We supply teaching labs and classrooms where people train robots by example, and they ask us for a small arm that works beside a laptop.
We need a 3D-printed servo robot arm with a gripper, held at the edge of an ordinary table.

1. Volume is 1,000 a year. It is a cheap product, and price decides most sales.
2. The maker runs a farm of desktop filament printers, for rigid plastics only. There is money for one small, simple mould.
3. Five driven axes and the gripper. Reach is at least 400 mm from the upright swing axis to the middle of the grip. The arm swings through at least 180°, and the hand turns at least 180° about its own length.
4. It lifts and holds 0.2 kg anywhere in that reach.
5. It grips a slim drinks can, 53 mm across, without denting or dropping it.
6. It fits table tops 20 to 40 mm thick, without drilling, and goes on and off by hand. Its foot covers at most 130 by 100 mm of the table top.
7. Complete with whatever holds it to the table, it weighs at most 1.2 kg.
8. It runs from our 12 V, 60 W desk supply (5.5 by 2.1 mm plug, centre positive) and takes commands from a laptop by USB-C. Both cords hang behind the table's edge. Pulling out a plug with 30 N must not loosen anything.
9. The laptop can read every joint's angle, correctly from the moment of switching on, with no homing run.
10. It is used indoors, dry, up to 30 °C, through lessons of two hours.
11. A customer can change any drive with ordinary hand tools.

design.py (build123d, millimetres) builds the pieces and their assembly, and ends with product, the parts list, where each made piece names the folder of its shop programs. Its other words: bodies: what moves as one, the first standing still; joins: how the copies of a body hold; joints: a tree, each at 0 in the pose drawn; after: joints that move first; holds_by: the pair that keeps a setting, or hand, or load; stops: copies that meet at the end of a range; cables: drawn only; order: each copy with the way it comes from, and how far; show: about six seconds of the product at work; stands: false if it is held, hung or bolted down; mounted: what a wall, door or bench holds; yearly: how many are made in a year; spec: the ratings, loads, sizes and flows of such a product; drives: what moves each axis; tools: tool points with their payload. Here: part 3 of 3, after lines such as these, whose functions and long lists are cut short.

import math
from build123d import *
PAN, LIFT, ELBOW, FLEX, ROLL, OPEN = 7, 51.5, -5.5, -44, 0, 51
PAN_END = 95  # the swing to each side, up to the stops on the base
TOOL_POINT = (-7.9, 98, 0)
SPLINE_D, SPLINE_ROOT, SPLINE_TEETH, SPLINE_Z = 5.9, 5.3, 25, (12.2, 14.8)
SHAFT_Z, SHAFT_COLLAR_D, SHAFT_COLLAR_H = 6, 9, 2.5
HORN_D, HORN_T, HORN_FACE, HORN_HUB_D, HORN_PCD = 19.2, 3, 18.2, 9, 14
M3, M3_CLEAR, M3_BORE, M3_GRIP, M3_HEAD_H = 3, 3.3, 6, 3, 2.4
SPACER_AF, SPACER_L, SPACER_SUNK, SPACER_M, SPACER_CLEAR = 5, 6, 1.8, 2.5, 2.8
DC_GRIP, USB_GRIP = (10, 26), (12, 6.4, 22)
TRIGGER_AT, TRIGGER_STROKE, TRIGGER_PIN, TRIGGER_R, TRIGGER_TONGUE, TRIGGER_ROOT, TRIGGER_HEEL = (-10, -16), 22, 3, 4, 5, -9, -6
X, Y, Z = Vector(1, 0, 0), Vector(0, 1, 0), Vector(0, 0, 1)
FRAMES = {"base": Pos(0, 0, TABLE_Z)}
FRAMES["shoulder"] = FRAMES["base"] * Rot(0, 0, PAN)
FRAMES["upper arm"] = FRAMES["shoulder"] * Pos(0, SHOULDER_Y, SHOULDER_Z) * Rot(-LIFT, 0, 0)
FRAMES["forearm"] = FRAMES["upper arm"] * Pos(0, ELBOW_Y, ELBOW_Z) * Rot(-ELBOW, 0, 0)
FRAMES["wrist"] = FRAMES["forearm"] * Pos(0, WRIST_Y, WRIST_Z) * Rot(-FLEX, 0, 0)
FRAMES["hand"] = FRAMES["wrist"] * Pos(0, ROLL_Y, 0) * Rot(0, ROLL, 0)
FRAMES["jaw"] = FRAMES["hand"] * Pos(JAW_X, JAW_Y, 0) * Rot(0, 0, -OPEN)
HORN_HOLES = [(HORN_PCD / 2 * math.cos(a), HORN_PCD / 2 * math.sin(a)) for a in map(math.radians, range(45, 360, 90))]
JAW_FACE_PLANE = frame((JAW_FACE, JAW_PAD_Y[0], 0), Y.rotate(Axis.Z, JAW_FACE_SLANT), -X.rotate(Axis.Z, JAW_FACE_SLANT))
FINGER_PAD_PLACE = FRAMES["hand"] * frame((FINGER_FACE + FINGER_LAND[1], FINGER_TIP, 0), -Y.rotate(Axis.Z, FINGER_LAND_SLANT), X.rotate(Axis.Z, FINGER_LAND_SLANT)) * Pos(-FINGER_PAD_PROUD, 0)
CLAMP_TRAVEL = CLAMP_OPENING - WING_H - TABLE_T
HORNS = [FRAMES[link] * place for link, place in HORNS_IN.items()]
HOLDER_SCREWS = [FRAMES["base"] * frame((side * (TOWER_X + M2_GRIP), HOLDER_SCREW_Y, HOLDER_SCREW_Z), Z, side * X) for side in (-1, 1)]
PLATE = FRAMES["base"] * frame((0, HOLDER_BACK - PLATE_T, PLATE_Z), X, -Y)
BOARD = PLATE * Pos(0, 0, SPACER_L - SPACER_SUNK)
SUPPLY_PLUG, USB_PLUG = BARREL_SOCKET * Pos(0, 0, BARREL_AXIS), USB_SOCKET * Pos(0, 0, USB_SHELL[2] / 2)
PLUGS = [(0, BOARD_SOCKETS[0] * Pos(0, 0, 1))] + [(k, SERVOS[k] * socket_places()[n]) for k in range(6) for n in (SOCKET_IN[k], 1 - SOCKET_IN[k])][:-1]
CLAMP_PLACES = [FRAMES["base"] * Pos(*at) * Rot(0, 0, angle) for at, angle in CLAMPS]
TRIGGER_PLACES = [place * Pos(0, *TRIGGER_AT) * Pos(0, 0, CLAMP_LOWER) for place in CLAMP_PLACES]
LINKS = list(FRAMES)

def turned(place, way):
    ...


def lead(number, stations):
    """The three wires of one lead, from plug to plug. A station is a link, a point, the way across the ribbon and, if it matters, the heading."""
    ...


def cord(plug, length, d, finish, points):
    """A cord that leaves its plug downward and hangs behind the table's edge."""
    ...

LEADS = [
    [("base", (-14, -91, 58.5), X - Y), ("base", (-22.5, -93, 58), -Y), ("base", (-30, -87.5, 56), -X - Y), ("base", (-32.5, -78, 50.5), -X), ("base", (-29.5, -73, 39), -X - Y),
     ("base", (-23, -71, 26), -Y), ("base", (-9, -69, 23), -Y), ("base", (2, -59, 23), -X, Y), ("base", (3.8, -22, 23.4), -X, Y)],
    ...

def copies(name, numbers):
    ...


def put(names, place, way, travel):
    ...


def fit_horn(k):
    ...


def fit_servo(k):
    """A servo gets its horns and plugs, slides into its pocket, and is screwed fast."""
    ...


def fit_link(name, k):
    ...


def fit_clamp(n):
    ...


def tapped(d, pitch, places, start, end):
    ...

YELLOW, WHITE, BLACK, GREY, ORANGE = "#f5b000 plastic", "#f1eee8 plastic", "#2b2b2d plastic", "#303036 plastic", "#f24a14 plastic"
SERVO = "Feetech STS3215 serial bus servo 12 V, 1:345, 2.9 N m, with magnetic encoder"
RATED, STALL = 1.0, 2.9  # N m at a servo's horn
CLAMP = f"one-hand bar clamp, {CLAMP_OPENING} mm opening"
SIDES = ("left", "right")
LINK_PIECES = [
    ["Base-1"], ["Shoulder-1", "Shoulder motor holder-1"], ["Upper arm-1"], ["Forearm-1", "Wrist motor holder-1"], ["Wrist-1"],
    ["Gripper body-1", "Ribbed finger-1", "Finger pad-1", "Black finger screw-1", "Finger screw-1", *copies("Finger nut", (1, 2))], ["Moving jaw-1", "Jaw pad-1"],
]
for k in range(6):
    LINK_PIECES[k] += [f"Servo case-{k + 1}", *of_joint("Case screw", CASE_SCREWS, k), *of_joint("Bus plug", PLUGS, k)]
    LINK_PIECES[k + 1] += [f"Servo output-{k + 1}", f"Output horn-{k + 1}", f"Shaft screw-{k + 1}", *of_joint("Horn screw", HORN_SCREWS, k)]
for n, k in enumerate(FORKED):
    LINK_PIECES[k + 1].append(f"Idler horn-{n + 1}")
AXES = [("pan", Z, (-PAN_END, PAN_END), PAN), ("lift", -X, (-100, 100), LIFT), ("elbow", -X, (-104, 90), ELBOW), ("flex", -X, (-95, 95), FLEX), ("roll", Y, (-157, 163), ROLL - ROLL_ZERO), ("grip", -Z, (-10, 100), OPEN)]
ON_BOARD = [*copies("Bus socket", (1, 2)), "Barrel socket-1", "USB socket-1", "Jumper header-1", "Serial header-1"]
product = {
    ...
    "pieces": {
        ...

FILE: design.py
        "Servo output": {"bought": SERVO, "material": "brass", "finish": "brass", "grams": 3, "threads": tapped(M3, 0.5, [(0, 0)], SPLINE_Z[1], SHAFT_Z + 2)},
        "Output horn": {"bought": "servo horn 25T, 19.2 mm, 4 x M3", "material": "aluminium", "finish": "aluminium", "grams": 2.2, "threads": tapped(M3, 0.5, HORN_HOLES, HORN_FACE, HORN_FACE - HORN_T)},
        "Idler horn": {"bought": "servo idler horn, 19.2 mm, 4 x M3", "material": "aluminium", "finish": "aluminium", "grams": 1.9, "threads": tapped(M3, 0.5, HORN_HOLES, HORN_FACE, HORN_FACE - HORN_T)},
        "Shaft screw": {"bought": "ISO7045 M3x6"},
        "Horn screw": {"bought": "ISO7045 M3x6"},
        "Case screw": {"bought": "TAPPING 2x6"},
        "Holder screw": {"bought": "TAPPING 2x6"},
        "Board screw": {"bought": "ISO7045 M2.5x6"},
        "Spacer screw": {"bought": "ISO10642 M2.5x5"},
        "Black finger screw": {"bought": "ISO4762 M3x25", "finish": "blackened steel"},
        "Finger screw": {"bought": "ISO4762 M3x25", "finish": "zinc steel"},
        "Finger nut": {"bought": "ISO4032 M3"},
        "Spacer": {"bought": "hexagon standoff M2.5 x 6, female-female, 5 across flats, brass", "material": "brass", "finish": "brass", "grams": 0.9, "threads": tapped(SPACER_M, 0.45, [(0, 0)], SPACER_L, 0)},
        "Bus plug": {"bought": "Molex 5264 plug, 3 pins, 2.5 mm, keyed", "material": "PA6", "finish": "white plastic", "grams": 0.3},
        "Bus socket": {"bought": "Molex 5267 board socket, 3 pins, 2.5 mm", "material": "PA6", "finish": "#efe6d2 plastic", "grams": 0.4},
        "Barrel socket": {"bought": "CUI PJ-102AH barrel socket 5.5 x 2.1, high-current type, 24 V 5 A", "material": "PBT", "finish": "black plastic", "grams": 1.7},
        "USB socket": {"bought": "USB-C board socket, 16 pins", "material": "stainless steel 304", "finish": "nickel", "grams": 0.8},
        "Jumper header": {"bought": "pin header 2 x 3, 2.54 mm", "material": "PBT, brass pins", "finish": "black plastic", "grams": 0.4},
        "Serial header": {"bought": "pin header 1 x 3, 2.54 mm", "material": "PBT, brass pins", "finish": "black plastic", "grams": 0.2},
        "Jumper": {"bought": "jumper 2.54 mm", "material": "PBT, bronze contact", "finish": "#e8d060 plastic", "grams": 0.1},
        "Supply plug": {"bought": "DC plug 5.5 x 2.1 on the stop button's lead, fed by a desk power supply 12 V 5 A", "material": "PVC", "finish": "black plastic", "grams": 5},
        "USB plug": {"bought": "USB-C plug, moulded on a 4 mm cable", "material": "PVC", "finish": "white plastic", "grams": 3},
        "Clamp bar": {"bought": CLAMP, "material": "steel", "finish": "blackened steel", "grams": 39},
        "Clamp head": {"bought": CLAMP, "material": "PA6-GF30", "finish": GREY, "grams": 8},
        "Clamp knob": {"bought": CLAMP, "material": "PP", "finish": ORANGE, "grams": 1},
        "Clamp jaw": {"bought": CLAMP, "material": "PA6-GF30", "finish": GREY, "grams": 20},
        "Clamp trigger": {"bought": CLAMP, "material": "PA6-GF30", "finish": GREY, "grams": 4},
        "Clamp pad": {"bought": CLAMP, "material": "PP", "finish": ORANGE, "grams": 1},
        "Clamp release": {"bought": CLAMP, "material": "PP", "finish": ORANGE, "grams": 1},
    },
    "bodies": {
        **dict(zip(LINKS, LINK_PIECES)),
        **{f"{side} clamp": [f"Clamp bar-{n}", f"Clamp head-{n}", f"Clamp knob-{n}", f"Clamp pad-{2 * n - 1}"] for n, side in enumerate(SIDES, 1)},
        **{f"{side} trigger": [f"Clamp trigger-{n}"] for n, side in enumerate(SIDES, 1)},
    },
    "joins": [
        ["Board plate-1", "Base motor holder-1", "snap"],
        *[[part, "Bus adapter-1", "solder"] for part in ON_BOARD],
        # Jumpers and plugs hold by their contact springs, and the clamps come with head, knob, pads and release fitted
        *[[jumper, "Jumper header-1", "press"] for jumper in copies("Jumper", (1, 2))],
        ["Bus plug-1", "Bus socket-1", "press"],
        *[[f"Bus plug-{n + 1}", f"Servo case-{k + 1}", "press"] for n, (k, _) in enumerate(PLUGS) if n],
        ["Supply plug-1", "Barrel socket-1", "press"],
        ["USB plug-1", "USB socket-1", "press"],
        *[[f"Clamp {a}-{i}", f"Clamp {b}-{n}", "press"] for n in (1, 2) for a, i, b in (("head", n, "bar"), ("knob", n, "head"), ("pad", 2 * n - 1, "head"), ("pad", 2 * n, "jaw"), ("release", n, "jaw"))],
        ["Finger pad-1", "Ribbed finger-1", "glue"],
        ["Jaw pad-1", "Moving jaw-1", "glue"],
    ],
    "joints": [
        *[{"name": name, "type": "hinge", "on": LINKS[k], "moves": LINKS[k + 1], "at": list(HORNS[k].position), "axis": list(turned(FRAMES[LINKS[k + 1]], axis)), "range": [low - now, high - now], **({"after": {"lift": -90 - LIFT}} if name == "elbow" else {})} for k, (name, axis, (low, high), now) in enumerate(AXES)],
        # A clamp's bar runs through its jaw, from the wing out to the full opening. The trigger pumps it tight, and a spring brings the trigger back;
        # both work inside the bought jaw
        *[{"name": f"{side} clamp", "type": "slide", "on": "base", "moves": f"{side} clamp", "at": list(CLAMP_PLACES[n].position), "axis": [0, 0, 1], "range": [0, CLAMP_TRAVEL], "holds_by": [f"Clamp jaw-{n + 1}", f"Clamp bar-{n + 1}"]} for n, side in enumerate(SIDES)],
        *[{"name": f"{side} trigger", "type": "hinge", "on": "base", "moves": f"{side} trigger", "at": list(TRIGGER_PLACES[n].position), "axis": list(turned(TRIGGER_PLACES[n], X)), "range": [0, TRIGGER_STROKE], "holds_by": "hand"} for n, side in enumerate(SIDES)],
    ],
    "stops": [{"joint": "pan", "at": end - PAN, "between": ["Shoulder-1", "Base-1"]} for end in (-PAN_END, PAN_END)] + [stop for n, side in enumerate(SIDES, 1) for stop in (
        {"joint": f"{side} clamp", "at": 0, "between": [f"Clamp pad-{2 * n - 1}", "Base-1"]},
        {"joint": f"{side} clamp", "at": CLAMP_TRAVEL, "between": [f"Clamp release-{n}", f"Clamp bar-{n}"]},
        *[{"joint": f"{side} trigger", "at": end, "between": [f"Clamp trigger-{n}", f"Clamp jaw-{n}"]} for end in (0, TRIGGER_STROKE)])],
    "drives": [{"joint": name, "by": [f"Servo case-{k + 1}", f"Servo output-{k + 1}"], "rated": RATED, "peak": STALL, "speed": 270, "brake": False} for k, (name, *_) in enumerate(AXES)],
    "tools": [{"on": "Gripper body-1", "at": list((FRAMES["hand"] * Pos(TOOL_POINT)).position), "payload_kg": 0.2}],
    # Supply: one rail, 12 V 5 A, from a desk supply with its own current limit, through the barrel socket and a 3 A time-lag fuse to pin 2 of the
    # bus. The fuse guards the bus plugs (3 A); wires (AWG 22), tracks and barrel socket bear 5 A. The adapter makes its own 3.3 V, 30 mA.
    # Each servo holds its motor's driver and its encoder, and takes ground (black), 12 V (red) and data (white) from one lead:
    # adapter to pan, pan to shoulder, shoulder to elbow, elbow to wrist flex, wrist flex to roll, roll to jaw. Commands come by USB.
    # A motor takes 0.9 A at rated torque and 2.7 A at stall. Its driver chops the 12 V, so to hold T it draws 2.7 A x (T / 2.9 N m)^2 from the bus.
    # The jaw is limited to rated torque. With it closed on 0.2 kg at full reach the first lead carries lift 1.3 + elbow 0.45 + flex 0.05 + jaw 0.3
    # + controllers 0.2 = 2.3 A, and 3 A while that load rises at 60 deg/s. A motor that takes over 2 A for 2 s is switched off, so stall torque is brief.
    # The servos cut out at their own 70 deg C inside, which PETG seats bear; up to that a case sheds the 3.6 W of its rated torque.
    # The arm has no brake or fan. The latching stop button in its supply lead cuts all drives, and it sinks slowly against its gears.
    "cables": [
        *[wire for number, stations in enumerate(LEADS) for wire in lead(number, stations)],
        cord(SUPPLY_PLUG, DC_GRIP[1], 3.5, "black rubber", [([-14, -84, -50], [-0.2, -0.1, -1])]),
        cord(USB_PLUG, USB_GRIP[2], 4, "white plastic", [([-5, -87, -8], [-1, -0.2, -0.5]), ([-43, -91, -22], [-1, -0.6, -0.5]), ([-74, -118, -50], [-0.7, -0.6, -1])]),
    ],
    # An idler horn is pushed on its boss; a pin through one hole of the fork turns it into line for the first screw.
    "order": [
        {"put": ["Base-1"]}, *fit_servo(0),
        put("Base motor holder-1", FRAMES["base"], Z, 45), *[put(f"Holder screw-{n + 1}", place, Z, 20) for n, place in enumerate(HOLDER_SCREWS)],
        *fit_link("Shoulder-1", 0), put("Shoulder motor holder-1", FRAMES["shoulder"], Z, 35), *fit_servo(1),
        *fit_link("Upper arm-1", 1), *fit_servo(2),
        *fit_link("Forearm-1", 2), put("Wrist motor holder-1", FRAMES["forearm"], Y, 35), *fit_servo(3),
        *fit_link("Wrist-1", 3), *fit_servo(4), *fit_horn(4),
        *fit_link("Gripper body-1", 4), *fit_servo(5), *fit_link("Moving jaw-1", 5),
        put("Jaw pad-1", FRAMES["jaw"] * JAW_FACE_PLANE, Z, 10),
        put("Ribbed finger-1", FRAMES["hand"], Y, 20), put(copies("Finger nut", (1, 2)), FRAMES["hand"], -Z, 20),
        put(["Black finger screw-1", "Finger screw-1"], FRAMES["hand"], Z, 40), put("Finger pad-1", FINGER_PAD_PLACE, Z, 10),
        {"group": "adapter", "steps": [{"put": ["Bus adapter-1"]}, put(ON_BOARD, BOARD, Z, 15), *[put(jumper, BOARD, Z, 15) for jumper in copies("Jumper", (1, 2))]]},
        {"group": "back plate", "steps": [{"put": ["Board plate-1"]}, put(copies("Spacer", range(1, 5)), PLATE, Z, 10), put(copies("Spacer screw", range(1, 5)), PLATE, -Z, 10), put("@adapter", PLATE, Z, 15), put("Board cover-1", PLATE, Z, 25), put(copies("Board screw", range(1, 5)), PLATE, Z, 25)]},
        put("@back plate", PLATE, -X, 55), put("Bus plug-1", PLATE, Z, 15), put(["Supply plug-1", "USB plug-1"], PLATE, -Y, 15),
        fit_clamp(1), fit_clamp(2),
    ],
    "show": [
        {"move": {"grip": -16}, "seconds": 0.4},
        {"move": {"pan": 55, "lift": -76, "elbow": 75}, "seconds": 1.3},
        {"move": {"roll": -135}, "seconds": 0.8},
        {"move": {"roll": 0, "pan": -40}, "seconds": 0.9},
        {"move": {"lift": 0, "elbow": 0}, "seconds": 1.3},
        {"move": {"grip": 30}, "seconds": 0.4},
        {"move": {"lift": -55, "elbow": -10, "flex": 65}, "seconds": 0.8},
        {"move": {"pan": 0, "lift": 0, "elbow": 0, "flex": 0, "grip": 0}, "seconds": 0.8},
    ],
    "spec": {"grams": 960, "volts": 12, "watts": 60, "loads": [
        *[{"joint": name, "newton_metres": STALL} for name, *_ in AXES],
        {"on": "Board plate-1", "newtons": 30, "way": [0, -1, 0]},
    ]},
    "stands": False,
    "mounted": ["Base-1", "Clamp pad-2", "Clamp pad-4"],
}
